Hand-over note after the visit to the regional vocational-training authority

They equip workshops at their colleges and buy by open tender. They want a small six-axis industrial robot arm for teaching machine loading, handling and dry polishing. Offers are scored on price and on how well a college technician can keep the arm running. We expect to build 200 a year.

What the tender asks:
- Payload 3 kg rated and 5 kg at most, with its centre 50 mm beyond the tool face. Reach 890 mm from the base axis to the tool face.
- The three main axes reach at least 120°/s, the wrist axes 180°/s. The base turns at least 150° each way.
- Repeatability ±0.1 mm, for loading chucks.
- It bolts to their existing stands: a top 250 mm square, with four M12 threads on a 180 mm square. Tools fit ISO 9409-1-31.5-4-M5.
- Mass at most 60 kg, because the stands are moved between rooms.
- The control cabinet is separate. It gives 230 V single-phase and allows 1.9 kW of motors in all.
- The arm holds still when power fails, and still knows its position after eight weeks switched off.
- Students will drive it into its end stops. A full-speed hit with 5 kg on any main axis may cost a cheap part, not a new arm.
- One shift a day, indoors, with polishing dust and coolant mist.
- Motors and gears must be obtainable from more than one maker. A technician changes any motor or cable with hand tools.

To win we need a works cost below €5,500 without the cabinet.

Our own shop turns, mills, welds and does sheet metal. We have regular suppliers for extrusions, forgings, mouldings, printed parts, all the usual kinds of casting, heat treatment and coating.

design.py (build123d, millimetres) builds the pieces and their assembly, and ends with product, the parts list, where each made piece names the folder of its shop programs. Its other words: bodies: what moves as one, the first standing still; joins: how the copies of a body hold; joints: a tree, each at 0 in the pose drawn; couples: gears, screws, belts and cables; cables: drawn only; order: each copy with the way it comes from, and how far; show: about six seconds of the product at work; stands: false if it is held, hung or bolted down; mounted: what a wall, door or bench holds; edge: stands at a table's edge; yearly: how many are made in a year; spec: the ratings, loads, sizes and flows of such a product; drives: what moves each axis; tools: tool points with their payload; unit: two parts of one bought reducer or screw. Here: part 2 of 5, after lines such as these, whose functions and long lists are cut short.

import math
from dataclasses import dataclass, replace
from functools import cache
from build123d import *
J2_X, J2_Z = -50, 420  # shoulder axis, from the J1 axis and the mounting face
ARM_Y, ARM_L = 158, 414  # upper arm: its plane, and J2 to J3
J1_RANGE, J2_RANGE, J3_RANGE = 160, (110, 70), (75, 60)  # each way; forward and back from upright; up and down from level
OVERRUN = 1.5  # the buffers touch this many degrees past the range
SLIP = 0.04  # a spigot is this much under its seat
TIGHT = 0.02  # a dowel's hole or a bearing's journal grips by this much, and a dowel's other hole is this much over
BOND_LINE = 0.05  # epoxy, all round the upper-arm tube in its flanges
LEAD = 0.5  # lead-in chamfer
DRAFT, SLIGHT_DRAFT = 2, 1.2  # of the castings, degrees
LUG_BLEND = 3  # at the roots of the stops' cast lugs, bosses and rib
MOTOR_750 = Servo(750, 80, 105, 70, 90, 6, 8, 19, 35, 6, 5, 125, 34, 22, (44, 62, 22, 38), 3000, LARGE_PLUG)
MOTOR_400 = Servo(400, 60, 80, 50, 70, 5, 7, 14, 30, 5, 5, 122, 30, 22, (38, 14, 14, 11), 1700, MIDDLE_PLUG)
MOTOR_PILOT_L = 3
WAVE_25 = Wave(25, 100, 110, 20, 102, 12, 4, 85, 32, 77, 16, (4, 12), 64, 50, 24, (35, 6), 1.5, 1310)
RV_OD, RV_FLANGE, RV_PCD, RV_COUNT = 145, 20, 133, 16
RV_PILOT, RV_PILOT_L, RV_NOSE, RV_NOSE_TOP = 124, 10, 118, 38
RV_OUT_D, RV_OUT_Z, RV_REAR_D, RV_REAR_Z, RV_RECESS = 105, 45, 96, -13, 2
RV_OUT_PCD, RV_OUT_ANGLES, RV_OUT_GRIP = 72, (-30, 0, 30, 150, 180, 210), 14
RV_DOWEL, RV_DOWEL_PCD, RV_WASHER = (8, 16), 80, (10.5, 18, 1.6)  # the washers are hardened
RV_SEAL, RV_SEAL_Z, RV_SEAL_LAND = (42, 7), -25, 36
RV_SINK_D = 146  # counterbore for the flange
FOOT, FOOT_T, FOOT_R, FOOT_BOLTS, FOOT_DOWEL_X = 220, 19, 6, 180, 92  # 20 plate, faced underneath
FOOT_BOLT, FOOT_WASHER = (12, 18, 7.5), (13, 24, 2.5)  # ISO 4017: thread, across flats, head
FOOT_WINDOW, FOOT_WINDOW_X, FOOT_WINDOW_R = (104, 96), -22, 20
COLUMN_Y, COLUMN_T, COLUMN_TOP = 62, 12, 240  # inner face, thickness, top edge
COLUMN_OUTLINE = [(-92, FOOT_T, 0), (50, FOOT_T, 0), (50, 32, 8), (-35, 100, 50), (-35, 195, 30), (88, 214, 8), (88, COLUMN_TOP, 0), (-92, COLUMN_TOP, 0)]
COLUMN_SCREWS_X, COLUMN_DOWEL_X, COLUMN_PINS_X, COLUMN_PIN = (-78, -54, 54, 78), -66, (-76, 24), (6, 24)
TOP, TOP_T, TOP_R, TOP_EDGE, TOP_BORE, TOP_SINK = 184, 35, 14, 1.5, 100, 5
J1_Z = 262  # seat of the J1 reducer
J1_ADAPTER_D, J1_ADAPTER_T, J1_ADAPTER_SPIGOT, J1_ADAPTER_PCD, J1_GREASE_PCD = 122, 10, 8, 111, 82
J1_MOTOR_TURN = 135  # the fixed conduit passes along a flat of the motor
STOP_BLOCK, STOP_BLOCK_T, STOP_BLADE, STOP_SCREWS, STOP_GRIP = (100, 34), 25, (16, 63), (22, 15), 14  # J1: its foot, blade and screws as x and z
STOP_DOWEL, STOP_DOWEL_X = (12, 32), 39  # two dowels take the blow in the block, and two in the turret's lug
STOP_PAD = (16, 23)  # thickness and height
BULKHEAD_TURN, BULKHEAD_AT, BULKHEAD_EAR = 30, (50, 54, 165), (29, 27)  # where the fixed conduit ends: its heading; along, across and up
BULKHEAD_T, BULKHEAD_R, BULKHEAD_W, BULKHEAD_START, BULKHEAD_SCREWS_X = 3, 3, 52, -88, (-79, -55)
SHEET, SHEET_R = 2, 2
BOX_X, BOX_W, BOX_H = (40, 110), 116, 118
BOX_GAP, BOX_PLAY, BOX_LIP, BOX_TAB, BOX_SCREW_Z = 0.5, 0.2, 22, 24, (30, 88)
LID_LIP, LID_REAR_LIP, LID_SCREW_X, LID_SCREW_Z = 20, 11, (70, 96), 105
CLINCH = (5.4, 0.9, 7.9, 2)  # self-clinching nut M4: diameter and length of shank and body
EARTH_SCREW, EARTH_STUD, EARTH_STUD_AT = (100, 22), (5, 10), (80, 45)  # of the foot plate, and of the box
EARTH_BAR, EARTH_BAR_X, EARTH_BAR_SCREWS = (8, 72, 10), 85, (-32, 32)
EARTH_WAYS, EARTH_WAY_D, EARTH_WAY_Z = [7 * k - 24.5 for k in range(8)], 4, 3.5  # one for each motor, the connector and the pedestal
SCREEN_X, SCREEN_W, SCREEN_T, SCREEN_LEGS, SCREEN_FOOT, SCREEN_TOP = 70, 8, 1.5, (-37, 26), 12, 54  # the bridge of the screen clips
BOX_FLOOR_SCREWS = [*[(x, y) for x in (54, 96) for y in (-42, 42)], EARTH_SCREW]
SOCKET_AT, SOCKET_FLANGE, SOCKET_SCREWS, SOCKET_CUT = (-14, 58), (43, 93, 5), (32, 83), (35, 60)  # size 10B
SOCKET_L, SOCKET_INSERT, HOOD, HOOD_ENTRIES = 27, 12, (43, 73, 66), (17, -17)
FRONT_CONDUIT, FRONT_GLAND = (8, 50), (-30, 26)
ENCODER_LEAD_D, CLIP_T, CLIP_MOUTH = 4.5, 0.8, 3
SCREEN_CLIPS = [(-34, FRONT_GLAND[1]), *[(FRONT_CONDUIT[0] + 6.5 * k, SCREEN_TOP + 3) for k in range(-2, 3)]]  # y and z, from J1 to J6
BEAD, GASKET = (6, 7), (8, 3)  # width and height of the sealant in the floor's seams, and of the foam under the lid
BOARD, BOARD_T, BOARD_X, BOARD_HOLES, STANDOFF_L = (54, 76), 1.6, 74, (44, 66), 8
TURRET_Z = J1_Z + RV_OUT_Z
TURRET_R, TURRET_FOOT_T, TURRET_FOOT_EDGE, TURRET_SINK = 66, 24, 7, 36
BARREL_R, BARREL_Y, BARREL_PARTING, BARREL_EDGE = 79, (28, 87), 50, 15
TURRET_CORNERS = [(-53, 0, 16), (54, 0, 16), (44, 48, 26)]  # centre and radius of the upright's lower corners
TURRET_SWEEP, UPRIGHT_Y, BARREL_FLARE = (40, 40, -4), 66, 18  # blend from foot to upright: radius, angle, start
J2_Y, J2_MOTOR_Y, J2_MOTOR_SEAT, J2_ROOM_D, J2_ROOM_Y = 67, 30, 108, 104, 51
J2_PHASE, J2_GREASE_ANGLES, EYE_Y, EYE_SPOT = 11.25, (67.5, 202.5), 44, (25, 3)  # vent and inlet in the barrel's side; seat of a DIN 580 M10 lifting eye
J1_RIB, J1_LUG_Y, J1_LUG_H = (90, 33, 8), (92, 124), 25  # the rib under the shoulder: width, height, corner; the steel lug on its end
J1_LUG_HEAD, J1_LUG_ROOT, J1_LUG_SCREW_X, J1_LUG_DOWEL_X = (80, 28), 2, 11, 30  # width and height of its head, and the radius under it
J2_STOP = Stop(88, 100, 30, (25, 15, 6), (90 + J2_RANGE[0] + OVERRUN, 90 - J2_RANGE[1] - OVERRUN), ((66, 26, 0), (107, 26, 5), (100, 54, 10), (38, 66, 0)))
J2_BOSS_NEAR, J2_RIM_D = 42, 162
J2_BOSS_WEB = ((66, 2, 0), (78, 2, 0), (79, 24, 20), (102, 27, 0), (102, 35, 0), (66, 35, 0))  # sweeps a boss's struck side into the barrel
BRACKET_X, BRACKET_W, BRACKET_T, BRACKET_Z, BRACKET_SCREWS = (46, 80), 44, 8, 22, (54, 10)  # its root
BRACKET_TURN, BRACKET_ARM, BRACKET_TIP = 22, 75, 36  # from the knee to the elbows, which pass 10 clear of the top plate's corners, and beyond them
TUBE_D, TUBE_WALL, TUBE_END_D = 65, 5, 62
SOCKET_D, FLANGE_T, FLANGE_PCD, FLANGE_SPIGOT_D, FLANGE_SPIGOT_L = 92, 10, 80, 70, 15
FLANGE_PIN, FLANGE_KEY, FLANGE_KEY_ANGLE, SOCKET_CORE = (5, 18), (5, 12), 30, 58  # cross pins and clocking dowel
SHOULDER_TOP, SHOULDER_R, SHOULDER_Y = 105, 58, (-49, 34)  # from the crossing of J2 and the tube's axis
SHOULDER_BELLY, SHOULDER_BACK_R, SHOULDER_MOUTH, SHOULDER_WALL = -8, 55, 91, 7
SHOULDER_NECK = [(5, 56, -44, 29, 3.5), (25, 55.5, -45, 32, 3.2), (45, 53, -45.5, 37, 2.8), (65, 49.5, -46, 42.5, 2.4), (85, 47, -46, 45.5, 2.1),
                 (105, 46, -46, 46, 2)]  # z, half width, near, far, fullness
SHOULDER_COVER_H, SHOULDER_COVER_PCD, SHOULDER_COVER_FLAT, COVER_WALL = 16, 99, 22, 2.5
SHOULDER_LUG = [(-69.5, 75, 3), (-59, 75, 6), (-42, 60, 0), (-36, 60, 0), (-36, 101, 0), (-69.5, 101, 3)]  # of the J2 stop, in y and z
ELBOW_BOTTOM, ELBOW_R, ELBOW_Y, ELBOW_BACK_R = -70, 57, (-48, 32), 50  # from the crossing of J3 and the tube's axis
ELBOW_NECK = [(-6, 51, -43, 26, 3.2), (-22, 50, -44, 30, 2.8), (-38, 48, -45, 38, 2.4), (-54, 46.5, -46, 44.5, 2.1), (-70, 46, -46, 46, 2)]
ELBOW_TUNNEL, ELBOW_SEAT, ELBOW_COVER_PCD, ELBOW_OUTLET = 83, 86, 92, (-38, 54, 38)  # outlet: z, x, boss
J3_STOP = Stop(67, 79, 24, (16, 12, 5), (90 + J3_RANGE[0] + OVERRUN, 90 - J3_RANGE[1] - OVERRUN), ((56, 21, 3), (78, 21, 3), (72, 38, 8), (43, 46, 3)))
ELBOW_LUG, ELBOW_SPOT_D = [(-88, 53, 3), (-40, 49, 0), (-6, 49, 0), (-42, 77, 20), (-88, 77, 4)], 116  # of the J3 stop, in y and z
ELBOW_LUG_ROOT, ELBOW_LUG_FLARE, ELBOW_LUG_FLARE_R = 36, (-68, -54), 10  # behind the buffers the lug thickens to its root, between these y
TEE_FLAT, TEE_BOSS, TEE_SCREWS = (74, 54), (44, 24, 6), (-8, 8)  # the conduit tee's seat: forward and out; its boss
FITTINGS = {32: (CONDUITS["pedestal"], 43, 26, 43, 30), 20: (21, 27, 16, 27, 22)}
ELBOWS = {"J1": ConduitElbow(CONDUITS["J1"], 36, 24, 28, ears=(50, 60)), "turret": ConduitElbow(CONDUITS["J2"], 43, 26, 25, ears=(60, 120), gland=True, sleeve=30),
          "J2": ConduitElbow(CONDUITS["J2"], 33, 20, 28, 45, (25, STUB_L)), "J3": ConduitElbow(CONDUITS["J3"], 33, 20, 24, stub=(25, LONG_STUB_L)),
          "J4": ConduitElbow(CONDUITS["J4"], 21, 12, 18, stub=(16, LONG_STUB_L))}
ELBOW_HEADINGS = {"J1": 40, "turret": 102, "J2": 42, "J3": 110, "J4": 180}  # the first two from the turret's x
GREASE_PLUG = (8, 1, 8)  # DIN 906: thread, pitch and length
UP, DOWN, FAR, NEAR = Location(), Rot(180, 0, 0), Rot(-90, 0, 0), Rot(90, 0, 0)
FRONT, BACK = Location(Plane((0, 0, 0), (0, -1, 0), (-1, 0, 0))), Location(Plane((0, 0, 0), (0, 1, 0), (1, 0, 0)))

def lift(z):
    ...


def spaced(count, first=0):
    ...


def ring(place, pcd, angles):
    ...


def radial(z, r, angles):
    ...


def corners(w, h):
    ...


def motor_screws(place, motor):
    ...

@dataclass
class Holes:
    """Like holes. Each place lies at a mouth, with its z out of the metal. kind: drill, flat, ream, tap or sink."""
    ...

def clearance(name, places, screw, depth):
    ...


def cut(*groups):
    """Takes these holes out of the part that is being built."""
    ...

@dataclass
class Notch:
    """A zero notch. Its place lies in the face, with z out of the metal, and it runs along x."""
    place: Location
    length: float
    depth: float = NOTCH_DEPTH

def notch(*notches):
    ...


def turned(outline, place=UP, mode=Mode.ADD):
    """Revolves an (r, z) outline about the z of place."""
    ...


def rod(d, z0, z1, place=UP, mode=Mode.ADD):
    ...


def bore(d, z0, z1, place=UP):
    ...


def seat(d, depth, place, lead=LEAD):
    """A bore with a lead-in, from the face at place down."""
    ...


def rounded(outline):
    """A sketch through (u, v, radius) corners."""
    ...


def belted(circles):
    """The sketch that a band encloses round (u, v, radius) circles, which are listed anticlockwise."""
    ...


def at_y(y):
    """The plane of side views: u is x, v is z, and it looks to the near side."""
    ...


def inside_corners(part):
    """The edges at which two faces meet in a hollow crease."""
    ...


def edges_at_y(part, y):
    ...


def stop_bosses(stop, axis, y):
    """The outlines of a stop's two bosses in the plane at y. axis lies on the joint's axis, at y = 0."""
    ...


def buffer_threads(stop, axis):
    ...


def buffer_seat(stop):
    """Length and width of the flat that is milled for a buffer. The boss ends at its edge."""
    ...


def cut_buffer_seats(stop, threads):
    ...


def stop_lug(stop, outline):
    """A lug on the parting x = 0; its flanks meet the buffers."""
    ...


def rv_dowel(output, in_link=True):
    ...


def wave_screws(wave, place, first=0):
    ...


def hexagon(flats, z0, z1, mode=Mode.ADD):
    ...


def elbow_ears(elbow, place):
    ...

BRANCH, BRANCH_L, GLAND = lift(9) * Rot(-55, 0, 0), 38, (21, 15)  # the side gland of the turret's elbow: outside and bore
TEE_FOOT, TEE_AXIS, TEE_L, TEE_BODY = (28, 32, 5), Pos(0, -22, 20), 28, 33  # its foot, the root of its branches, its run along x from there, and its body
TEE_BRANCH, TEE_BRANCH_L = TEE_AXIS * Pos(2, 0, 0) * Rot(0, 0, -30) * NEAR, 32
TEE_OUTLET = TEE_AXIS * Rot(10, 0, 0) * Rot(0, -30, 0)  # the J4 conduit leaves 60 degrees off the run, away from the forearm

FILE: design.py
@cache
def make_conduit_tee():
    """Joins the J3 conduit to the J4 conduit; the J4 leads leave by its gland."""
    wide, thin, grip = ELBOWS["J3"], ELBOWS["J4"], 10
    with BuildPart() as tee:
        turned([(0, -TEE_BODY / 2), (TEE_BODY / 2, -TEE_BODY / 2, 7), (TEE_BODY / 2, TEE_L, 1), (0, TEE_L)], TEE_AXIS * BACK)
        turned([(0, 0), (thin.body / 2, 0), (thin.body / 2, TEE_BRANCH_L, 1), (0, TEE_BRANCH_L)], TEE_OUTLET)
        turned([(0, 0), (GLAND[0] / 2, 0), (GLAND[0] / 2, TEE_BRANCH_L, 1.5), (0, TEE_BRANCH_L)], TEE_BRANCH)
        with BuildSketch():
            with Locations((0, 8 - TEE_FOOT[1] / 2)):
                RectangleRounded(*TEE_FOOT[:2], 4)
        extrude(amount=TEE_FOOT[2])
        with BuildSketch():
            with Locations((0, TEE_AXIS.position.Y + 6)):
                RectangleRounded(TEE_FOOT[0] - 4, 14, 3)
        extrude(amount=TEE_AXIS.position.Z)
        bore(wide.way, -wide.way / 2, TEE_L, TEE_AXIS * BACK)
        bore(wide.conduit + 0.5, TEE_L - grip, TEE_L, TEE_AXIS * BACK)
        bore(thin.way + 1, 0, TEE_BRANCH_L, TEE_OUTLET)
        bore(thin.conduit + 0.5, TEE_BRANCH_L - grip, TEE_BRANCH_L, TEE_OUTLET)
        bore(GLAND[1], 0, TEE_BRANCH_L, TEE_BRANCH)
        cut(clearance("FOOT", [Pos(x, 0, TEE_FOOT[2]) for x in TEE_SCREWS], 4, TEE_FOOT[2]))
    return tee.part


@cache
def make_socket():
    """Bulkhead housing of the heavy-duty connector with its inserts and locking levers; its long side is y."""
    with BuildPart() as socket:
        with BuildSketch():
            RectangleRounded(*SOCKET_FLANGE[:2], 4)
        extrude(amount=SOCKET_FLANGE[2])
        with BuildSketch():
            RectangleRounded(*HOOD[:2], 5)
        extrude(amount=SOCKET_L)
        with BuildSketch():
            RectangleRounded(SOCKET_CUT[0] - 2, SOCKET_CUT[1] - 2, 2)
        extrude(amount=-SOCKET_INSERT)
        with Locations(*[(x, y, SOCKET_L) for x, y in corners(HOOD[0] + 3, HOOD[1] - 26)]):
            Box(3, 12, 30)  # levers
        cut(clearance("FLANGE", [Pos(x, y, SOCKET_FLANGE[2]) for x, y in corners(*SOCKET_SCREWS)], 4, SOCKET_FLANGE[2]))
    return socket.part


@cache
def make_hood():
    """Its hood, with two hose entries."""
    conduit, body, way, flats, length = FITTINGS[20]
    with BuildPart() as hood:
        with BuildSketch():
            RectangleRounded(*HOOD[:2], 5)
        extrude(amount=HOOD[2])
        fillet(hood.faces().sort_by(Axis.Z)[-1].edges(), 4.5)
        for y in HOOD_ENTRIES:
            turned([(0, 0), (body / 2 + 1.5, 0), (body / 2 + 1.5, length, 2), (0, length)], Pos(0, y, HOOD[2] - 2))
            bore(conduit + 2.5, 10, length, Pos(0, y, HOOD[2] - 2))
    return hood.part


HEADS = {3: (5.5, 2.5), 4: (7, 3), 5: (8.5, 4), 6: (10, 5), 8: (13, 6), 10: (16, 8)}  # ISO 4762: head and key


@cache
def make_screw(name):
    standard, size = name.split(" M")
    d, length = map(int, size.split("x"))
    head, key = HEADS[d]
    shank = [(0, -length), (d / 2, -length, 0.1 * d)]
    with BuildPart() as screw:
        if standard == "ISO4762":
            turned([*shank, (d / 2, 0), (head / 2, 0), (head / 2, d, 0.1 * d), (0, d)])
            hexagon(key, 0.45 * d, d, Mode.SUBTRACT)
        elif standard == "ISO10642":
            turned([*shank, (d / 2, -0.62 * d), (1.12 * d, 0), (0, 0)])
            hexagon(0.6 * d, -0.45 * d, 0, Mode.SUBTRACT)
        else:
            turned([*shank, (d / 2, 0), (0, 0)])
            hexagon(0.5 * d, -0.5 * d, 0, Mode.SUBTRACT)
    return screw.part


@cache
def make_foot_bolt():
    d, flats, head = FOOT_BOLT
    with BuildPart() as bolt:
        hexagon(flats, 0, head)
        rod(d, -FOOT_WASHER[2] - FOOT_T, 0)  # the stand is left out, and with it the 18 of thread that it holds
    return bolt.part


@cache
def make_dowel(d, length):
    with BuildPart() as dowel:
        turned([(0, 0), (d / 2, 0, 0.1 * d), (d / 2, length, 0.1 * d), (0, length)])
    return dowel.part


@cache
def make_grease_plug():
    d, pitch, length = GREASE_PLUG
    with BuildPart() as plug:
        turned([(0, -length), (d / 2, -length, 0.6 * pitch), (d / 2, 0, 0.6 * pitch), (0, 0)])
        hexagon(d / 2, -length / 2, 0, Mode.SUBTRACT)
    return plug.part


@cache
def make_clinch_nut():
    shank, deep, body, high = CLINCH
    with BuildPart() as nut:
        turned([(2, -deep), (shank / 2, -deep), (shank / 2, 0), (body / 2, 0), (body / 2, high), (2, high)])
    return nut.part


def make_stud(d, length):
    """Self-clinching; its head lies flush in the sheet."""
    with BuildPart() as stud:
        turned([(0, 0), (d / 2, 0), (d / 2, length, 0.6), (0, length)])
    return stud.part


# crimp ring terminal M5, blue
RING_TERMINAL_HOLE, RING_TERMINAL_B, RING_TERMINAL_T = 5.3, 9.5, 0.8  # the ring: hole, outside, thickness
RING_TERMINAL_F, RING_TERMINAL_H, RING_TERMINAL_SLEEVE = 7.3, 10.5, 4.9  # the sleeve: from the stud's axis, length, diameter
RING_TERMINAL_BARREL, RING_TERMINAL_BARRELL = 4.0, 4.8  # the barrel: diameter and length


def make_ring_terminal_terminal():
    with BuildPart() as terminal:
        with BuildSketch():
            Circle(RING_TERMINAL_B / 2)
            with Locations((RING_TERMINAL_F / 2 - 0.1, 0)):
                Rectangle(RING_TERMINAL_F - 0.2, 0.85 * RING_TERMINAL_BARREL)  # the neck, which runs into the barrel
            Circle(RING_TERMINAL_HOLE / 2, mode=Mode.SUBTRACT)
        extrude(amount=RING_TERMINAL_T)
        with BuildSketch(Plane.YZ.offset(RING_TERMINAL_F - 0.8)):
            with Locations((0, RING_TERMINAL_BARREL / 2)):
                Circle(RING_TERMINAL_BARREL / 2)
                Circle(RING_TERMINAL_BARREL / 2 - RING_TERMINAL_T, mode=Mode.SUBTRACT)
        extrude(amount=RING_TERMINAL_BARRELL)
    return terminal.part


def make_ring_terminal_sleeve():
    with BuildPart() as sleeve:
        with BuildSketch(Plane.YZ.offset(RING_TERMINAL_F)):
            with Locations((0, RING_TERMINAL_BARREL / 2)):
                Circle(RING_TERMINAL_SLEEVE / 2)
                Circle(RING_TERMINAL_BARREL / 2 + 0.03, mode=Mode.SUBTRACT)
        extrude(amount=RING_TERMINAL_H)
        fillet(sleeve.edges().filter_by(GeomType.CIRCLE).group_by(Axis.X)[-1].sort_by(SortBy.RADIUS)[-1], 0.2)
    return sleeve.part


def make_earth_bar():
    """Each way has a clamping screw of its own."""
    high = EARTH_BAR[2]
    with BuildPart() as bar:
        Box(*EARTH_BAR, align=(Align.CENTER, Align.CENTER, Align.MIN))
        for y in EARTH_WAYS:
            bore(EARTH_WAY_D, -high, high, Pos(0, y, EARTH_WAY_Z) * BACK)
            turned([(0, 0), (1.5, 0), (1.5, 1), (2.75, 1), (2.75, 3, 0.4), (0, 3)], Pos(0, y, high))
        with Locations((0, 0, high + 3)):
            Box(0.8, EARTH_BAR[1], 2, mode=Mode.SUBTRACT)
        cut(clearance("FIXING", [Pos(0, y, high) for y in EARTH_BAR_SCREWS], 4, high))
    return bar.part


SCREEN_SCREWS = SCREEN_LEGS[0] - SCREEN_FOOT / 2, SCREEN_LEGS[1] + SCREEN_FOOT / 2


def make_screen_clamp():
    """A bridge over the power leads, with a spring clip that grips each encoder lead's bared screen."""
    near, far = SCREEN_LEGS
    low, r = SCREEN_T / 2, ENCODER_LEAD_D / 2
    clips = [Pos(y, z - SHEET) * Rot(0, 0, 0 if z > SCREEN_TOP else -90) for y, z in SCREEN_CLIPS]
    with BuildPart() as clamp:
        with BuildSketch(Plane.YZ):
            with BuildLine():
                FilletPolyline((near - SCREEN_FOOT, low), (near, low), (near, SCREEN_TOP - SHEET), (far, SCREEN_TOP - SHEET), (far, low), (far + SCREEN_FOOT, low), radius=SCREEN_T)
            trace(line_width=SCREEN_T)
            with Locations(clips):
                Circle(r + CLIP_T)
                Circle(r, mode=Mode.SUBTRACT)
                Rectangle(CLIP_MOUTH, 2 * r, align=(Align.CENTER, Align.MIN), mode=Mode.SUBTRACT)
        extrude(amount=SCREEN_W / 2, both=True)
        cut(clearance("FEET", [Pos(0, y, SCREEN_T) for y in SCREEN_SCREWS], 4, SCREEN_T))
    return clamp.part


STANDOFF_D = 4.2


@cache
def make_standoff():
    with BuildPart() as standoff:
        rod(STANDOFF_D, 0, STANDOFF_L)
        bore(3, 0, STANDOFF_L)
    return standoff.part


# ======== pedestal

FOOT_HOLES = clearance("FOOT BOLTS", [Pos(x, y, FOOT_T) for x, y in corners(FOOT_BOLTS, FOOT_BOLTS)], 12, FOOT_T)
FOOT_DOWELS = Holes("LOCATING HOLES", [Pos(FOOT_DOWEL_X, side * 72, FOOT_T) for side in (-1, 1)], 8, FOOT_T, "ream", True)
FOOT_BOX = Holes("CONNECTOR BOX", [Pos(x, y, FOOT_T) for x, y in BOX_FLOOR_SCREWS], 5, 12, "tap")
FOOT_EARTH = Holes("EARTH BAR AND SCREEN CLAMP", [Pos(x, y, FOOT_T) for x, ys in ((EARTH_BAR_X, EARTH_BAR_SCREWS), (SCREEN_X, SCREEN_SCREWS)) for y in ys], 4, 10, "tap")
COLUMNS = [Pos(0, side * (COLUMN_Y + COLUMN_T / 2), 0) for side in (-1, 1)]
FOOT_PINS = Holes("COLUMN PINS", [column * Pos(x, 0, FOOT_T) for column in COLUMNS for x in COLUMN_PINS_X], COLUMN_PIN[0] + TIGHT, COLUMN_PIN[1] / 2 + 1, "ream")


def foot_outline():
    with BuildSketch() as outline:
        RectangleRounded(FOOT, FOOT, FOOT_R)
        with Locations((FOOT_WINDOW_X, 0)):
            RectangleRounded(*FOOT_WINDOW, FOOT_WINDOW_R, mode=Mode.SUBTRACT)
    return outline.sketch


def make_foot_plate():
    with BuildPart() as plate:
        extrude(foot_outline(), amount=FOOT_T)
        cut(FOOT_HOLES, FOOT_DOWELS, FOOT_BOX, FOOT_EARTH, FOOT_PINS)
    return plate.part


COLUMN_SCREWS = Holes("TOP PLATE", [Pos(x, 0, COLUMN_TOP) for x in COLUMN_SCREWS_X], 8, 18, "tap")
COLUMN_DOWEL = Holes("DOWEL", [Pos(COLUMN_DOWEL_X, 0, COLUMN_TOP)], COLUMN_PIN[0] - TIGHT, COLUMN_PIN[1] / 2, "ream")
COLUMN_PINS = Holes("FOOT PINS", [Pos(x, 0, FOOT_T) * DOWN for x in COLUMN_PINS_X], COLUMN_PIN[0] - TIGHT, COLUMN_PIN[1] / 2, "ream")  # locate it for welding
COLUMN_BULKHEAD = Holes("BULKHEAD", [Pos(x, COLUMN_T / 2, BULKHEAD_AT[2]) * FAR for x in BULKHEAD_SCREWS_X], 5, COLUMN_T, "tap", True)


def make_column_plate():
    with BuildPart() as plate:
        extrude(Plane.XZ * rounded(COLUMN_OUTLINE), amount=COLUMN_T / 2, both=True)
        cut(COLUMN_SCREWS, COLUMN_DOWEL, COLUMN_PINS, COLUMN_BULKHEAD)
    return plate.part


TOP_SEAT = J1_Z - COLUMN_TOP  # the top plate's underside is its z = 0
TOP_SINKS = Holes("SCREW HEADS", [Pos(x, c.position.Y, TOP_T) for c in COLUMNS for x in COLUMN_SCREWS_X], 14, TOP_SINK, "flat")  # the turret's lug passes over them
TOP_SCREWS = clearance("COLUMN SCREWS", [place * lift(-TOP_SINK) for place in TOP_SINKS.places], 8, TOP_T - TOP_SINK)
TOP_DOWELS = Holes("DOWELS", [Pos(COLUMN_DOWEL_X, c.position.Y, TOP_T) for c in COLUMNS], COLUMN_PIN[0] + TIGHT, TOP_T, "ream", True)
TOP_RING = Holes("J1 REDUCER", ring(lift(TOP_SEAT), RV_PCD, spaced(RV_COUNT)), 6, 17, "tap")
TOP_EDGE_AT = Pos(0, -TOP / 2, 0) * NEAR  # the stop block's seat
TOP_STOP = Holes("J1 STOP", [TOP_EDGE_AT * Pos(side * STOP_SCREWS[0], STOP_SCREWS[1], 0) for side in (-1, 1)], 10, 19, "tap")
TOP_STOP_DOWELS = Holes("J1 STOP DOWELS", [TOP_EDGE_AT * Pos(side * STOP_DOWEL_X, STOP_SCREWS[1], 0) for side in (-1, 1)], STOP_DOWEL[0] - TIGHT, STOP_DOWEL[1] / 2, "ream")
TOP_ADAPTER = Holes("J1 ADAPTER", ring(DOWN, J1_ADAPTER_PCD, spaced(6)), 5, 7.5, "tap")
TOP_NOTCH = Notch(Pos(0, TOP / 2 - 12, TOP_T) * Rot(0, 0, 90), 14)


def make_top_plate():
    with BuildPart() as plate:
        with BuildSketch():
            RectangleRounded(TOP, TOP, TOP_R)
        extrude(amount=TOP_T)
        chamfer(plate.edges().filter_by(Plane.XY), TOP_EDGE)
        seat(RV_SINK_D, TOP_T - TOP_SEAT, lift(TOP_T))
        seat(RV_PILOT, RV_PILOT_L + 0.5, lift(TOP_SEAT))
        seat(TOP_BORE, TOP_SEAT, DOWN)
        cut(TOP_SINKS, TOP_SCREWS, TOP_DOWELS, TOP_RING, TOP_STOP, TOP_STOP_DOWELS, TOP_ADAPTER)
        notch(TOP_NOTCH)
    return plate.part


BLOCK_SINKS = Holes("SCREW HEADS", [Pos(side * STOP_SCREWS[0], STOP_SCREWS[1], STOP_BLOCK_T) for side in (-1, 1)], 17, STOP_BLOCK_T - STOP_GRIP, "flat")
BLOCK_SCREWS = clearance("TOP PLATE", [place * lift(-BLOCK_SINKS.depth) for place in BLOCK_SINKS.places], 10, STOP_GRIP)
BLOCK_DOWELS = Holes("DOWELS", [Pos(side * STOP_DOWEL_X, STOP_SCREWS[1], STOP_BLOCK_T) for side in (-1, 1)], STOP_DOWEL[0] + TIGHT, STOP_BLOCK_T, "ream", True)
BLOCK_PADS = [Pos(side * STOP_BLADE[0] / 2, STOP_BLADE[1] - STOP_PAD[1] / 2, STOP_BLOCK_T / 2) * Rot(0, side * 90, 0) for side in (-1, 1)]


def stop_block_outline():
    (wide, high), (blade, top) = STOP_BLOCK, STOP_BLADE
    half = [(wide / 2, 0, 4), (wide / 2, high, 4), (blade / 2, high, top - STOP_PAD[1] - high), (blade / 2, top, 0)]
    return rounded(half + [(-u, v, radius) for u, v, radius in half[::-1]])


def make_j1_stop_block():
    """Its blade stands in the way of the turret's lug, with a pad on each side."""
    with BuildPart() as block:
        extrude(stop_block_outline(), amount=STOP_BLOCK_T)
        cut(BLOCK_SINKS, BLOCK_SCREWS, BLOCK_DOWELS)
    return block.part


BULKHEAD = Rot(0, 0, BULKHEAD_TURN) * Pos(BULKHEAD_AT) * BACK  # in the ear's inner face; its z is the way of the conduit
BULKHEAD_SCREWS = clearance("COLUMN", [COLUMNS[1] * place * lift(BULKHEAD_T) for place in COLUMN_BULKHEAD.places], 5, BULKHEAD_T)
BULKHEAD_HOLE = Holes("CONDUIT", [BULKHEAD * lift(BULKHEAD_T)], 32.4, BULKHEAD_T, through=True)


def bulkhead_corners():
    """The middle of the sheet in plan: along the far column, out beside the conduit, and across it."""
    y = COLUMN_Y + COLUMN_T + BULKHEAD_T / 2
    corner, end = ((BULKHEAD * Pos(across, 0, BULKHEAD_T / 2)).position for across in (BULKHEAD_EAR[0] + BULKHEAD_T / 2, -BULKHEAD_EAR[1]))
    return [(BULKHEAD_START, y), (corner.X - (corner.Y - y) / math.tan(math.radians(BULKHEAD_TURN)), y), (corner.X, corner.Y), (end.X, end.Y)]


def make_conduit_bulkhead():
    """Holds the end of the fixed conduit and the start of the loop that follows J1."""
    with BuildPart() as bulkhead:
        with BuildSketch(Plane.XY.offset(BULKHEAD_AT[2])):
            with BuildLine():
                FilletPolyline(*bulkhead_corners(), radius=BULKHEAD_R + BULKHEAD_T / 2)
            trace(line_width=BULKHEAD_T)
        extrude(amount=BULKHEAD_W / 2, both=True)
        cut(BULKHEAD_SCREWS, BULKHEAD_HOLE)
    return bulkhead.part


def motor_seat(motor, z):
    """The corners of the pilot recess in a face at z that looks down."""
    return [(motor.pilot / 2, z + MOTOR_PILOT_L + 0.5), (motor.pilot / 2, z, LEAD)]


J1_MOTOR_Z = -TOP_SEAT - J1_ADAPTER_T
J1_ADAPTER_TOP, J1_ADAPTER_RING = J1_ADAPTER_SPIGOT - TOP_SEAT, (TOP_BORE - 1.2, 2)
J1_GROOVE = (J1_ADAPTER_RING[0] - J1_ADAPTER_RING[1], -TOP_SEAT + 2.5, -TOP_SEAT + 5.15)  # root diameter, from, to
J1_ADAPTER = [(RV_SEAL_LAND / 2, J1_MOTOR_Z + MOTOR_PILOT_L + 0.5), *motor_seat(MOTOR_400, J1_MOTOR_Z), (J1_ADAPTER_D / 2, J1_MOTOR_Z, LEAD),
              (J1_ADAPTER_D / 2, -TOP_SEAT),
              (TOP_BORE / 2 - SLIP / 2, -TOP_SEAT), (TOP_BORE / 2 - SLIP / 2, J1_ADAPTER_TOP, LEAD), (RV_SEAL[0] / 2, J1_ADAPTER_TOP, LEAD),
              (RV_SEAL[0] / 2, RV_SEAL_Z), (RV_SEAL_LAND / 2, RV_SEAL_Z)]
J1_MOTOR_FACE = lift(J1_MOTOR_Z) * Rot(0, 0, J1_MOTOR_TURN) * DOWN
J1_ADAPTER_MOTOR = Holes("MOTOR", motor_screws(J1_MOTOR_FACE, MOTOR_400), 5, 11, "tap")
J1_ADAPTER_GREASE = Holes("GREASE INLET", ring(J1_MOTOR_FACE, J1_GREASE_PCD, [180]), GREASE_PLUG[0], J1_ADAPTER_TOP - J1_MOTOR_Z, "tap", True,
                          GREASE_PLUG[1])
J1_ADAPTER_SCREWS = clearance("TOP PLATE", ring(lift(J1_MOTOR_Z) * DOWN, J1_ADAPTER_PCD, spaced(6)), 5, J1_ADAPTER_T)


def make_j1_adapter():
    root, low, high = J1_GROOVE
    with BuildPart() as adapter:
        turned(J1_ADAPTER)
        turned([(root / 2, low), (TOP_BORE / 2, low), (TOP_BORE / 2, high), (root / 2, high)], mode=Mode.SUBTRACT)
        cut(J1_ADAPTER_MOTOR, J1_ADAPTER_GREASE, J1_ADAPTER_SCREWS)
    return adapter.part


def folded(plane, points, start, end):
    """Sheet along points, which give its outside with the metal to their left; it runs from start to end along the plane's normal."""
    with BuildSketch(plane.offset(start)) as section:
        with BuildLine():
            outside = FilletPolyline(*points, radius=SHEET + SHEET_R)
            offset(outside, amount=SHEET, side=Side.LEFT, closed=True)
        make_face()
    extrude(section.sketch, amount=end - start, dir=plane.z_dir)


BEND = SHEET + SHEET_R  # from a face's outside to where its neighbour is flat
BOX_SIDE_TOP, BOX_FRONT = BOX_H - BEND, BOX_X[0] + BEND + BOX_GAP
FRONT_W, LID_W, LID_END = BOX_W - 2 * (SHEET + BOX_PLAY), BOX_W + 2 * (SHEET + BOX_PLAY), BOX_X[1] + SHEET + BOX_PLAY


def on_both_sides(width, points):
    return [Pos(x, side * width / 2, z) * facing for side, facing in ((-1, NEAR), (1, FAR)) for x, z in points]


def clinch_holes(name, places):
    return Holes(name, places, CLINCH[0], SHEET, through=True)


SOCKET = Pos(BOX_X[1], *SOCKET_AT) * BACK
FRONT_POINTS, LID_POINTS = [(BOX_X[0] + 13, z) for z in BOX_SCREW_Z], [(x, LID_SCREW_Z) for x in LID_SCREW_X]
BOX_SOCKET = clinch_holes("CONNECTOR", [SOCKET * Pos(x, y, 0) for x, y in corners(*SOCKET_SCREWS)])
BOX_LID = clinch_holes("LID", on_both_sides(BOX_W, LID_POINTS))
BOX_FRONT_SCREWS = clearance("FRONT", on_both_sides(BOX_W, FRONT_POINTS), 4, SHEET)
BOX_FLOOR = clearance("FLOOR", [Pos(x, y, SHEET) for x, y in BOX_FLOOR_SCREWS], 5, SHEET)
BOX_EARTH = clearance(FOOT_EARTH.name, [place * lift(SHEET - FOOT_T) for place in FOOT_EARTH.places], 4, SHEET)  # the floor is left bare under both
BOX_STUD = Holes("EARTH STUD", on_both_sides(BOX_W, [EARTH_STUD_AT])[:1], EARTH_STUD[0], SHEET, through=True)


@cache
def make_connector_box():
    """Rear wall, with both sides and the floor bent from it."""
    rear, half = BOX_X[1], BOX_W / 2
    with BuildPart() as box:
        folded(Plane.XY, [(BOX_FRONT, -half), (rear, -half), (rear, half), (BOX_FRONT, half)], BEND + BOX_GAP, BOX_SIDE_TOP)
        folded(Plane.XZ, [(BOX_FRONT, 0), (rear, 0), (rear, 2 * BEND)], BEND + BOX_GAP - half, half - BEND - BOX_GAP)
        with BuildSketch(Plane(SOCKET)):
            RectangleRounded(*SOCKET_CUT, 2)
        extrude(amount=-SHEET, mode=Mode.SUBTRACT)
        cut(BOX_SOCKET, BOX_LID, BOX_FRONT_SCREWS, BOX_FLOOR, BOX_EARTH, BOX_STUD)
    return box.part


FRONT_CONDUIT_AT, FRONT_GLAND_AT = Pos(BOX_X[0], *FRONT_CONDUIT) * FRONT, Pos(BOX_X[0], *FRONT_GLAND) * FRONT
FRONT_ENTRIES = [Holes("CONDUIT", [FRONT_CONDUIT_AT], 32.4, SHEET, through=True), Holes("J1 LEADS", [FRONT_GLAND_AT], 20.4, SHEET, through=True)]
FRONT_NUTS = clinch_holes("BOX", on_both_sides(FRONT_W, FRONT_POINTS))
FRONT_TAB = clearance("FLOOR", [Pos(x, y, 2 * SHEET) for x, y in BOX_FLOOR_SCREWS[:2]], 5, SHEET)


@cache
def make_box_front():
    """Front wall, with two lips and a tab that ties it to the foot plate."""
    front, half = BOX_X[0], FRONT_W / 2
    with BuildPart() as wall:
        folded(Plane.XY, [(front + BOX_LIP, half), (front, half), (front, -half), (front + BOX_LIP, -half)], SHEET + BEND + BOX_GAP, BOX_SIDE_TOP)
        folded(Plane.XZ, [(front, SHEET + 2 * BEND), (front, SHEET), (front + BOX_TAB, SHEET)], BEND + BOX_GAP - half, half - BEND - BOX_GAP)
        cut(FRONT_NUTS, FRONT_TAB, *FRONT_ENTRIES)
    return wall.part


LID_SCREWS = clearance("BOX", on_both_sides(LID_W, LID_POINTS), 4, SHEET)
LID_STANDOFFS = Holes("STANDOFFS", [Pos(BOARD_X + x, y, BOX_H) for x, y in corners(*BOARD_HOLES)], STANDOFF_D, SHEET, through=True)


def make_box_lid():
    """It carries the battery board, so that the cells lift out with it."""
    half, low = LID_W / 2, BOX_H - LID_LIP
    with BuildPart() as lid:
        folded(Plane.YZ, [(half, low), (half, BOX_H), (-half, BOX_H), (-half, low)], BOX_X[0], LID_END - BEND - BOX_GAP)
        folded(Plane.XZ, [(LID_END, BOX_H - LID_REAR_LIP), (LID_END, BOX_H), (LID_END - 2 * BEND, BOX_H)], BEND + BOX_GAP - half, half - BEND - BOX_GAP)
        cut(LID_SCREWS, LID_STANDOFFS)
    return lid.part


def box_frame(wide):
    """A band of this width inside the box's outline."""
    with BuildSketch() as frame:
        with Locations((sum(BOX_X) / 2, 0)):
            RectangleRounded(BOX_X[1] - BOX_X[0], BOX_W, BEND)
            Rectangle(BOX_X[1] - BOX_X[0] - 2 * wide, BOX_W - 2 * wide, mode=Mode.SUBTRACT)
    return frame.sketch


def make_seam_sealant():
    """Fills the seams and corner reliefs between the walls, the floor and the foot plate. The rear wall is bent from the floor and needs none."""
    with BuildPart() as bead:
        extrude(box_frame(BEAD[0]), amount=BEAD[1])
        with Locations((BOX_X[1], 0, 0)):
            Box(4 * BEAD[0], BOX_W - 2 * BEAD[0], 4 * BEAD[1], mode=Mode.SUBTRACT)
        add([make_connector_box(), make_box_front()], mode=Mode.SUBTRACT)
    return bead.part


def make_lid_gasket():
    """The walls' top edges press a third into it."""
    with BuildPart() as gasket:
        extrude(Plane.XY.offset(BOX_H - SHEET) * box_frame(GASKET[0]), amount=-GASKET[1])
        fillet(gasket.faces().sort_by(Axis.Z)[-1].outer_wire().edges(), SHEET_R)
    return gasket.part


BOARD_SCREWS = Holes("MOUNTING", [Pos(x, y, BOARD_T) for x, y in corners(*BOARD_HOLES)], 3.2, BOARD_T, through=True)
CELLS_X, CELL_CONTACTS = (-16, 2), 52  # two AA cell holders
CELL_PEGS = Holes("CELL HOLDERS", [Pos(x + side * 6, side * 23.24, BOARD_T) for x in CELLS_X for side in (-1, 1)], 2.64, BOARD_T, through=True)
BOARD_PLUGS = [(16, 9 * k - 22.5) for k in range(6)]  # one for each encoder


def make_battery_board():
    with BuildPart() as board:
        with BuildSketch():
            Rectangle(*BOARD)
        extrude(amount=BOARD_T)
        cut(BOARD_SCREWS, CELL_PEGS)
    return board.part


# ======== turret. A casting has a skin and a cored room, and then its seats and holes

SLOPE, SLIGHT_SLOPE = math.tan(math.radians(DRAFT)), math.tan(math.radians(SLIGHT_DRAFT))
J2_IN_TURRET = Pos(J2_X, 0, J2_Z - TURRET_Z)
J2_SEAT, J2_MOTOR_FACE = J2_IN_TURRET * Pos(0, J2_Y, 0) * FAR, J2_IN_TURRET * Pos(0, J2_MOTOR_Y, 0) * NEAR
TURRET_RING = Holes("J2 REDUCER", ring(J2_SEAT, RV_PCD, spaced(RV_COUNT, J2_PHASE)), 6, 18, "tap")
TURRET_MOTOR = Holes("J2 MOTOR", motor_screws(J2_MOTOR_FACE, MOTOR_750), 6, 14, "tap")
# grease goes in on the motor's side of each reducer and comes out on the output's side
TURRET_GREASE = Holes("J2 GREASE VENT AND INLET", [J2_IN_TURRET * NEAR * place for place in radial(-BARREL_PARTING, BARREL_R, J2_GREASE_ANGLES)], GREASE_PLUG[0], 10, "tap",
                      fine=GREASE_PLUG[1])
TURRET_GREASE_WAYS = Holes("GREASE WAYS", TURRET_GREASE.places, 6, BARREL_R - J2_ROOM_D / 2 + 6)  # between the reducer's screws, into the corner of its room
TURRET_OUTLET = Holes("J1 GREASE OUTLET", [lift(RV_OUT_GRIP)], GREASE_PLUG[0], RV_OUT_GRIP, "tap", True, GREASE_PLUG[1])
TURRET_BOLTS = clearance("J1 OUTPUT", ring(DOWN, RV_OUT_PCD, RV_OUT_ANGLES), 10, RV_OUT_GRIP)
SINK_MOUTHS, SINK_ANGLES = lift(RV_OUT_GRIP + TURRET_SINK), [side + angle for side in (0, 180) for angle in range(-30, 31, 15)]  # one pocket for three heads
TURRET_SINKS = Holes("SCREW HEADS AND PLUG", [*ring(SINK_MOUTHS, RV_OUT_PCD, SINK_ANGLES), SINK_MOUTHS], RV_WASHER[1] + 1, TURRET_SINK, "flat")
TURRET_DOWEL, TURRET_BUFFERS = rv_dowel(UP), buffer_threads(J2_STOP, J2_IN_TURRET)
TURRET_SPOT = Holes("EYE'S SEAT", [J2_IN_TURRET * Pos(0, EYE_Y, BARREL_R)], *EYE_SPOT, "flat")
TURRET_EYE = Holes("LIFTING EYE", [TURRET_SPOT.places[0] * lift(-EYE_SPOT[1])], 10, 18, "tap")  # over the centre of mass

J1_LUG_TIP, BARREL_MOUTH = lift(-RV_RECESS - J1_LUG_H) * DOWN, J2_SEAT * lift(BARREL_Y[1] - J2_Y)
J1_NOTCH = Notch(J1_LUG_TIP * Rot(0, 0, -90) * Pos(J1_LUG_Y[0] - 2, 0, 0), J1_LUG_Y[1] - J1_LUG_Y[0] + 4)
J2_NOTCH = Notch(BARREL_MOUTH * Rot(0, 0, -90) * Pos(RV_SINK_D / 2 - 2, 0, 0), BARREL_R - RV_SINK_D / 2 + 4)
J2_BOSS_Y = J2_STOP.y + buffer_seat(J2_STOP)[1] / 2
TURRET_BRACKET = Holes("CONDUIT BRACKET", [Pos(BRACKET_SCREWS[0], side * BRACKET_SCREWS[1], BRACKET_Z) for side in (-1, 1)], 6, 14, "tap")
BRACKET_PAD_R = 8.5
J1_LUG_T, J1_LUG_SEAT = J1_LUG_Y[1] - J1_LUG_Y[0], Pos(0, J1_LUG_Y[0], J1_LUG_HEAD[1] / 2 - RV_RECESS) * FAR
TURRET_LUG = Holes("J1 LUG", ring(J1_LUG_SEAT, 2 * J1_LUG_SCREW_X, (0, 180)), 10, 19, "tap")
TURRET_LUG_DOWELS = Holes("J1 LUG DOWELS", ring(J1_LUG_SEAT, 2 * J1_LUG_DOWEL_X, (0, 180)), STOP_DOWEL[0] - TIGHT, 20, "ream")


def turret_foot():
    """Round in front of the upright, and sweeping up into it."""
    radius, angle, start = TURRET_SWEEP
    with BuildSketch(Plane.YZ) as side:
        with BuildLine():
            top = Line((-2 * TURRET_R, TURRET_FOOT_T - SLOPE * (2 * TURRET_R + start)), (start, TURRET_FOOT_T))
            blend = JernArc(top @ 1, top % 1, radius, angle)
            rise = Line(blend @ 1, blend @ 1 + 80 * (blend % 1))
            Polyline(rise @ 1, ((rise @ 1).X, -20), (-2 * TURRET_R, -20), top @ 0)
        make_face()
    with BuildPart() as foot:
        extrude(lift(-16) * belted([(0, 0, TURRET_R), (0, 2 * TURRET_R, TURRET_R * (1 + 2 * SLOPE))]), amount=6 * TURRET_FOOT_T)
        extrude(side.sketch, amount=2 * TURRET_R, both=True, mode=Mode.INTERSECT)
        fillet([e for e in foot.edges() if e.bounding_box().min.Z > 0 and e.bounding_box().size.Y > 1], TURRET_FOOT_EDGE)
        split(bisect_by=at_y(BARREL_PARTING), keep=Keep.TOP)
    return foot.part


def turret_skin():
    near, far = BARREL_Y
    outline = at_y(BARREL_PARTING) * belted([*TURRET_CORNERS, (J2_X, J2_Z - TURRET_Z, BARREL_R)])
    waist = rounded([(BARREL_R, far + 5, 0), (BARREL_R + 1, UPRIGHT_Y, BARREL_FLARE), (3 * BARREL_R, UPRIGHT_Y, 0), (3 * BARREL_R, far + 5, 0)])
    with BuildPart() as skin:
        extrude(outline, amount=BARREL_PARTING - near, taper=DRAFT)
        fillet(edges_at_y(skin.part, near), BARREL_EDGE)
        extrude(outline, amount=BARREL_PARTING - far, taper=DRAFT)
        revolve(J2_IN_TURRET * Rot(0, -90, 0) * waist, Axis(J2_IN_TURRET.position, (0, 1, 0)), mode=Mode.SUBTRACT)  # the upright is thinner than the barrel
        add(turret_foot())
        split(bisect_by=Plane.XY.offset(-RV_RECESS), keep=Keep.TOP)
        fillet(inside_corners(skin.part), 5)
        with BuildSketch(at_y(BARREL_PARTING)):
            with Locations((0, -RV_RECESS)):
                RectangleRounded(J1_RIB[0], 2 * J1_RIB[1], J1_RIB[2])
        extrude(amount=BARREL_PARTING - J1_LUG_Y[0], taper=DRAFT)
        split(bisect_by=Plane.XY.offset(-RV_RECESS), keep=Keep.TOP)
        fillet(inside_corners(skin.part), LUG_BLEND)
        for boss in stop_bosses(J2_STOP, J2_IN_TURRET, BARREL_PARTING):
            for y in (J2_BOSS_NEAR, J2_BOSS_Y):
                extrude(boss, amount=BARREL_PARTING - y, taper=DRAFT)
        fillet([e for e in inside_corners(skin.part) if e.bounding_box().min.Z > TURRET_FOOT_T and e.center().Y > J2_BOSS_NEAR - 1], LUG_BLEND)
        for web in stop_bosses(replace(J2_STOP, boss=J2_BOSS_WEB), J2_IN_TURRET, BARREL_PARTING):
            for y in (J2_BOSS_NEAR, far):
                extrude(web, amount=BARREL_PARTING - y, taper=DRAFT)
    return skin.part


def bracket_pad():
    with BuildSketch(Plane.XY.offset(BRACKET_Z)) as pad:
        with Locations((BRACKET_X[0] - 1, 0)):
            RectangleRounded(60, BRACKET_W + 2, BRACKET_PAD_R, align=(Align.MIN, Align.CENTER))
    return pad.sketch


def make_turret():
    with BuildPart() as turret:
        add(turret_skin())
        seat(RV_OUT_D, RV_RECESS, lift(-RV_RECESS) * DOWN)
        bore(J2_RIM_D, 0, J2_BOSS_Y - BARREL_Y[1], BARREL_MOUTH)
        cut_buffer_seats(J2_STOP, TURRET_BUFFERS)
        seat(RV_SINK_D, BARREL_Y[1] - J2_Y, BARREL_MOUTH)
        seat(RV_PILOT, RV_PILOT_L + 0.5, J2_SEAT)
        bore(J2_ROOM_D, J2_ROOM_Y - J2_Y, 0, J2_SEAT)
        seat(RV_SEAL[0], J2_ROOM_Y - J2_Y - RV_SEAL_Z, J2_SEAT * lift(J2_ROOM_Y - J2_Y))
        bore(RV_SEAL_LAND, J2_MOTOR_Y - J2_Y, 0, J2_SEAT)
        bore(J2_MOTOR_SEAT, 0, J2_MOTOR_Y - BARREL_Y[0], J2_MOTOR_FACE)
        seat(MOTOR_750.pilot, MOTOR_PILOT_L + 0.5, J2_MOTOR_FACE)
        extrude(bracket_pad(), amount=16, mode=Mode.SUBTRACT)
        cut(TURRET_RING, TURRET_MOTOR, TURRET_GREASE_WAYS, TURRET_GREASE, TURRET_OUTLET, TURRET_BOLTS, TURRET_SINKS, TURRET_DOWEL, TURRET_BRACKET, TURRET_SPOT, TURRET_EYE,
            TURRET_LUG, TURRET_LUG_DOWELS)
        for place in TURRET_GREASE_WAYS.places:  # the drill's point
            turned([(0, -0.3 * TURRET_GREASE_WAYS.d), (TURRET_GREASE_WAYS.d / 2, 0), (0, 0)], place * lift(-TURRET_GREASE_WAYS.depth), Mode.SUBTRACT)
        notch(J2_NOTCH)
    return turret.part


J1_LUG_SINKS = Holes("SCREW HEADS", [place * lift(J1_LUG_T) for place in TURRET_LUG.places], BLOCK_SINKS.d, J1_LUG_T - STOP_GRIP, "flat")
J1_LUG_SCREWS = clearance("TURRET", [place * lift(STOP_GRIP) for place in TURRET_LUG.places], 10, STOP_GRIP)
J1_LUG_DOWELS = Holes("DOWELS", [place * lift(J1_LUG_T) for place in TURRET_LUG_DOWELS.places], STOP_DOWEL[0] + TIGHT, J1_LUG_T, "ream", True)


def j1_lug_flank():
    """The ends of a flank of the wedge, which lies flat on its pad at the end of J1."""
    slant = math.radians(180 - J1_RANGE - OVERRUN)
    return [(y * math.tan(slant) - (STOP_BLADE[0] / 2 + STOP_PAD[0]) / math.cos(slant), y) for y in J1_LUG_Y]


def make_j1_stop_lug():
    """A steel wedge on a head that is screwed and dowelled to the turret, so that it can be changed after a crash."""
    flank = j1_lug_flank()
    with BuildPart() as lug:
        with BuildSketch(Plane(J1_LUG_SEAT)):
            Rectangle(*J1_LUG_HEAD)
        extrude(amount=J1_LUG_T)
        with BuildSketch(Plane.XY.offset(-RV_RECESS)):
            Polygon(*flank, *[(-x, y) for x, y in flank[::-1]], align=None)
        extrude(amount=-J1_LUG_H)
        fillet(inside_corners(lug.part), J1_LUG_ROOT)
        cut(J1_LUG_SINKS, J1_LUG_SCREWS, J1_LUG_DOWELS)
        notch(J1_NOTCH)
    return lug.part


BRACKET_NOSE = Pos(BRACKET_X[1], 0, 0) * Rot(0, 0, BRACKET_TURN) * Pos(BRACKET_ARM, 0, 0)
BRACKET_ELBOWS = {name: BRACKET_NOSE * Rot(0, 0, ELBOW_HEADINGS[name] - BRACKET_TURN) * side for name, side in (("turret", lift(BRACKET_T)), ("J1", DOWN))}
BRACKET_HOLES = [clearance("TURRET", [Pos(BRACKET_SCREWS[0], side * BRACKET_SCREWS[1], BRACKET_T) for side in (-1, 1)], 6, BRACKET_T),
                 Holes("ELBOWS", [ear for name, place in BRACKET_ELBOWS.items() for ear in elbow_ears(ELBOWS[name], place)], 4, BRACKET_T, "tap", True),
                 Holes("LEADS", [BRACKET_NOSE * lift(BRACKET_T)], ELBOWS["turret"].sleeve, BRACKET_T, through=True)]


def bracket_outline():
    (root, knee), half = BRACKET_X, BRACKET_W / 2
    mitre = half * math.tan(math.radians(BRACKET_TURN / 2))
    nose = [(*tuple((BRACKET_NOSE * Pos(BRACKET_TIP, side * half, 0)).position)[:2], half - 4) for side in (-1, 1)]
    return rounded([(root, -half, BRACKET_PAD_R), (knee + mitre, -half, 40), *nose, (knee - mitre, half, 10), (root, half, BRACKET_PAD_R)])


def make_conduit_bracket():
    with BuildPart() as bracket:
        extrude(bracket_outline(), amount=BRACKET_T)
        cut(*BRACKET_HOLES)
    return bracket.part


# ======== upper arm

def oval(a, b, fullness=2):
    """An ellipse at fullness 2, and squarer above it."""
    def reach(angle):
        return (abs(math.cos(angle)) ** fullness + abs(math.sin(angle)) ** fullness) ** (-1 / fullness)

    angles = [math.radians(angle) for angle in spaced(24, 90)]
    with BuildSketch() as section:
        with BuildLine():
            Spline(*[(a * reach(t) * math.cos(t), b * reach(t) * math.sin(t)) for t in angles], periodic=True)
        make_face()
    return section.sketch


def neck(rows):
    """A tube socket, from inside its barrel to its round end."""
    loft([Plane((0, (near + far) / 2, z)) * oval(half, (far - near) / 2, fullness) for z, half, near, far, fullness in rows])


def barrel(r, near, belly, back_r, far):
    """A drum about y that rounds off from belly to far."""
    with BuildSketch() as section:
        with BuildLine():
            Polyline((back_r, far), (0, far), (0, near), (r, near), (r, belly))
            TangentArc((r, belly), (back_r, far), tangent=(0, 1))
        make_face()
    revolve(section.sketch, Axis.Y)


def socket_holes(face):
    return (Holes("TUBE FLANGE", ring(face, FLANGE_PCD, spaced(6)), 6, 13, "tap"),
            Holes("CLOCKING DOWEL", ring(face, FLANGE_PCD, [FLANGE_KEY_ANGLE]), FLANGE_KEY[0] - TIGHT, 7, "ream"))


SHOULDER_SEAT = Pos(0, J2_Y + RV_OUT_Z - ARM_Y, 0) * NEAR
SHOULDER_BACK, SHOULDER_SOCKET = Pos(0, SHOULDER_Y[1], 0) * FAR, lift(SHOULDER_TOP)
SHOULDER_BOLTS = clearance("J2 OUTPUT", ring(SHOULDER_SEAT, RV_OUT_PCD, RV_OUT_ANGLES), 10, RV_OUT_GRIP)
SHOULDER_FLOOR_Y = SHOULDER_SEAT.position.Y + RV_OUT_GRIP
SHOULDER_DOWEL = rv_dowel(Pos(SHOULDER_SEAT.position) * FAR)
SHOULDER_OUTLET = Holes("J2 GREASE OUTLET", [Pos(0, SHOULDER_FLOOR_Y, 0) * FAR], GREASE_PLUG[0], RV_OUT_GRIP, "tap", True, GREASE_PLUG[1])
SHOULDER_NOTCH = Notch(Pos(0, SHOULDER_LUG[0][0], SHOULDER_LUG[0][1] - 2) * NEAR * Rot(0, 0, 90), SHOULDER_LUG[-1][1] - SHOULDER_LUG[0][1] + 4)
SHOULDER_COVER = Holes("COVER", ring(SHOULDER_BACK, SHOULDER_COVER_PCD, spaced(4, 45)), 4, 9, "tap")
SHOULDER_FLANGE, SHOULDER_KEY = socket_holes(SHOULDER_SOCKET)


def shoulder_skin():
    with BuildPart() as skin:
        barrel(SHOULDER_R, SHOULDER_Y[0], SHOULDER_BELLY, SHOULDER_BACK_R, SHOULDER_Y[1])
        neck(SHOULDER_NECK)
        stop_lug(J2_STOP, SHOULDER_LUG)
        fillet([e for e in inside_corners(skin.part) if e.center().Z > SHOULDER_R + 1 and e.center().Y < 0], LUG_BLEND)
    return skin.part


def shoulder_room(out=0):
    """What the core forms; out is how far it runs past the back and the socket."""
    wide, floor = SHOULDER_R - SHOULDER_WALL, SHOULDER_FLOOR_Y + 2
    with BuildPart() as room:
        turned([(0, floor), (wide, floor, 5), (wide, SHOULDER_BELLY + 4), (SHOULDER_MOUTH / 2 - 2, SHOULDER_Y[1] - 10),
                (SHOULDER_MOUTH / 2 - 2, SHOULDER_Y[1] + out), (0, SHOULDER_Y[1] + out)], FAR)
        rod(SOCKET_CORE, 0, SHOULDER_TOP + out)
    return room.part


def make_shoulder_housing():
    with BuildPart() as housing:
        add(shoulder_skin())
        add(shoulder_room(), mode=Mode.SUBTRACT)
        seat(RV_OUT_D, SHOULDER_SEAT.position.Y - SHOULDER_Y[0], Pos(0, SHOULDER_Y[0], 0) * NEAR)
        bore(2 * SHOULDER_BACK_R + 1, 0, 20, SHOULDER_BACK)
        bore(SHOULDER_MOUTH, SHOULDER_FLOOR_Y - SHOULDER_Y[1], 0, SHOULDER_BACK)
        seat(FLANGE_SPIGOT_D, FLANGE_SPIGOT_L + 1, SHOULDER_SOCKET)
        cut(SHOULDER_BOLTS, SHOULDER_DOWEL, SHOULDER_OUTLET, SHOULDER_COVER, SHOULDER_FLANGE, SHOULDER_KEY)
        notch(SHOULDER_NOTCH)
    return housing.part


COVER_GRIP = 4  # under the heads of the covers' screws


def cover_screws(places, screw, high):
    return clearance("SCREWS", [place * lift(COVER_GRIP) for place in places], screw,
                     COVER_GRIP), Holes("HEADS", [place * lift(high) for place in places], HEADS[screw][0] + 1, high - COVER_GRIP, "flat")


def make_shoulder_cover():
    def dome(r, high, mode):
        with BuildSketch(Plane.XZ) as section:
            with BuildLine():
                Polyline((SHOULDER_COVER_FLAT, high), (0, high), (0, 0), (r, 0), (r, COVER_GRIP))
                Spline((r, COVER_GRIP), (SHOULDER_COVER_FLAT, high), tangents=((-1, 1), (-1, 0)))
            make_face()
        revolve(section.sketch, Axis.Z, mode=mode)

    places = ring(UP, SHOULDER_COVER_PCD, spaced(4, 45))
    with BuildPart() as cover:
        dome(SHOULDER_BACK_R, SHOULDER_COVER_H, Mode.ADD)
        dome(SHOULDER_MOUTH / 2 - 3, SHOULDER_COVER_H - COVER_WALL - 0.5, Mode.SUBTRACT)
        bore(25.4, 0, SHOULDER_COVER_H)
        cut(*cover_screws(places, 4, SHOULDER_COVER_H))
    return cover.part


FLANGE_L = FLANGE_T + FLANGE_SPIGOT_L  # the flange seats on its z = 0
TUBE_L = ARM_L + ELBOW_BOTTOM - SHOULDER_TOP + 2 * FLANGE_SPIGOT_L
TUBE_FLANGE = [(TUBE_END_D / 2, -FLANGE_SPIGOT_L, LEAD), (FLANGE_SPIGOT_D / 2 - SLIP / 2, -FLANGE_SPIGOT_L, LEAD), (FLANGE_SPIGOT_D / 2 - SLIP / 2, 0),
               (SOCKET_D / 2, 0), (SOCKET_D / 2, FLANGE_T, 1), (TUBE_END_D / 2, FLANGE_T, LEAD)]
FLANGE_SCREWS = clearance("SCREWS", ring(lift(FLANGE_T), FLANGE_PCD, spaced(6)), 6, FLANGE_T)
FLANGE_DOWEL = Holes("CLOCKING DOWEL", ring(lift(FLANGE_T), FLANGE_PCD, [FLANGE_KEY_ANGLE]), FLANGE_KEY[0] + TIGHT, FLANGE_T, "ream", True)
# the pins go through the rim, so the flanges are screwed to their housings before the tube is bonded in
FLANGE_PINS = Holes("CROSS PINS", radial(FLANGE_T / 2, SOCKET_D / 2, (90, 270)), FLANGE_PIN[0] - TIGHT, (SOCKET_D - TUBE_END_D) / 2 + 1, "ream", True)


def make_tube_flange():
    with BuildPart() as flange:
        turned(TUBE_FLANGE)
        cut(FLANGE_SCREWS, FLANGE_DOWEL, FLANGE_PINS)
    return flange.part


TUBE_BORE, TUBE_END = TUBE_D / 2 - TUBE_WALL, TUBE_END_D / 2 - BOND_LINE
ARM_TUBE = [(TUBE_BORE, 0, LEAD), (TUBE_END, 0, LEAD), (TUBE_END, FLANGE_L), (TUBE_D / 2, FLANGE_L), (TUBE_D / 2, TUBE_L - FLANGE_L),
            (TUBE_END, TUBE_L - FLANGE_L), (TUBE_END, TUBE_L, LEAD), (TUBE_BORE, TUBE_L, LEAD)]
TUBE_PINS = Holes("CROSS PINS", [place for z in (FLANGE_L - FLANGE_T / 2, TUBE_L - FLANGE_L + FLANGE_T / 2) for place in radial(z, TUBE_END, (90, 270))],
                  FLANGE_PIN[0] + 0.2, TUBE_WALL, through=True)


def make_upper_arm_tube():
    with BuildPart() as tube:
        turned(ARM_TUBE)
        cut(TUBE_PINS)
    return tube.part


ELBOW_FACE, ELBOW_BACK, ELBOW_SOCKET = Pos(0, ELBOW_Y[0], 0) * NEAR, Pos(0, ELBOW_Y[1], 0) * FAR, lift(ELBOW_BOTTOM) * DOWN
ELBOW_OUTLET_AT = Pos(ELBOW_OUTLET[1], 0, ELBOW_OUTLET[0]) * BACK
ELBOW_RING = Holes("J3 REDUCER", wave_screws(WAVE_25, ELBOW_FACE), 4, 12, "tap")
ELBOW_COVER = Holes("COVER", ring(ELBOW_BACK, ELBOW_COVER_PCD, spaced(4, 45)), 3, 8, "tap")
ELBOW_CONDUIT = Holes("CONDUIT", [ELBOW_OUTLET_AT], ELBOWS["J3"].stub[0], 28, "tap", True)
ELBOW_FLANGE, ELBOW_KEY = socket_holes(ELBOW_SOCKET)
ELBOW_NOTCH = Notch(Pos(0, ELBOW_LUG[0][0], ELBOW_SPOT_D / 2 - 2) * NEAR * Rot(0, 0, 90), ELBOW_LUG[-1][1] - ELBOW_SPOT_D / 2 + 4)


def elbow_lug():
    """The lug of the J3 stop. It is thickest where the adapter's face is milled in under it."""
    (start, end), tip, tail = ELBOW_LUG_FLARE, ELBOW_LUG[0][0] - 1, ELBOW_LUG[2][0] + 1
    flank = [(J3_STOP.lug / 2, tip, 0), (J3_STOP.lug / 2, start, ELBOW_LUG_FLARE_R), (ELBOW_LUG_ROOT / 2, end, ELBOW_LUG_FLARE_R), (ELBOW_LUG_ROOT / 2, tail, 0)]
    with BuildPart() as lug:
        extrude(Plane.YZ * rounded(ELBOW_LUG), amount=ELBOW_LUG_ROOT / 2 + 1, both=True, taper=DRAFT)
        extrude(rounded([*flank, *[(-x, y, radius) for x, y, radius in flank[::-1]]]), amount=2 * ELBOW_R, mode=Mode.INTERSECT)
    return lug.part


def elbow_skin():
    with BuildPart() as skin:
        barrel(ELBOW_R, ELBOW_Y[0], ELBOW_Y[0] + 18, ELBOW_BACK_R, ELBOW_Y[1])
        neck(ELBOW_NECK)
        turned([(0, -22), (ELBOW_OUTLET[2] / 2 + 22 * SLOPE, -22), (ELBOW_OUTLET[2] / 2, 0), (0, 0)], ELBOW_OUTLET_AT)
        add(elbow_lug())
        fillet([e for e in inside_corners(skin.part) if e.center().Z > 0 and e.center().Y > ELBOW_Y[0] + 1], LUG_BLEND)
    return skin.part


def elbow_room(out=0):
    with BuildPart() as room:
        rod(ELBOW_TUNNEL, ELBOW_Y[0] - out, ELBOW_Y[1] + out, FAR)
        rod(SOCKET_CORE, ELBOW_BOTTOM - out, 0)
    return room.part
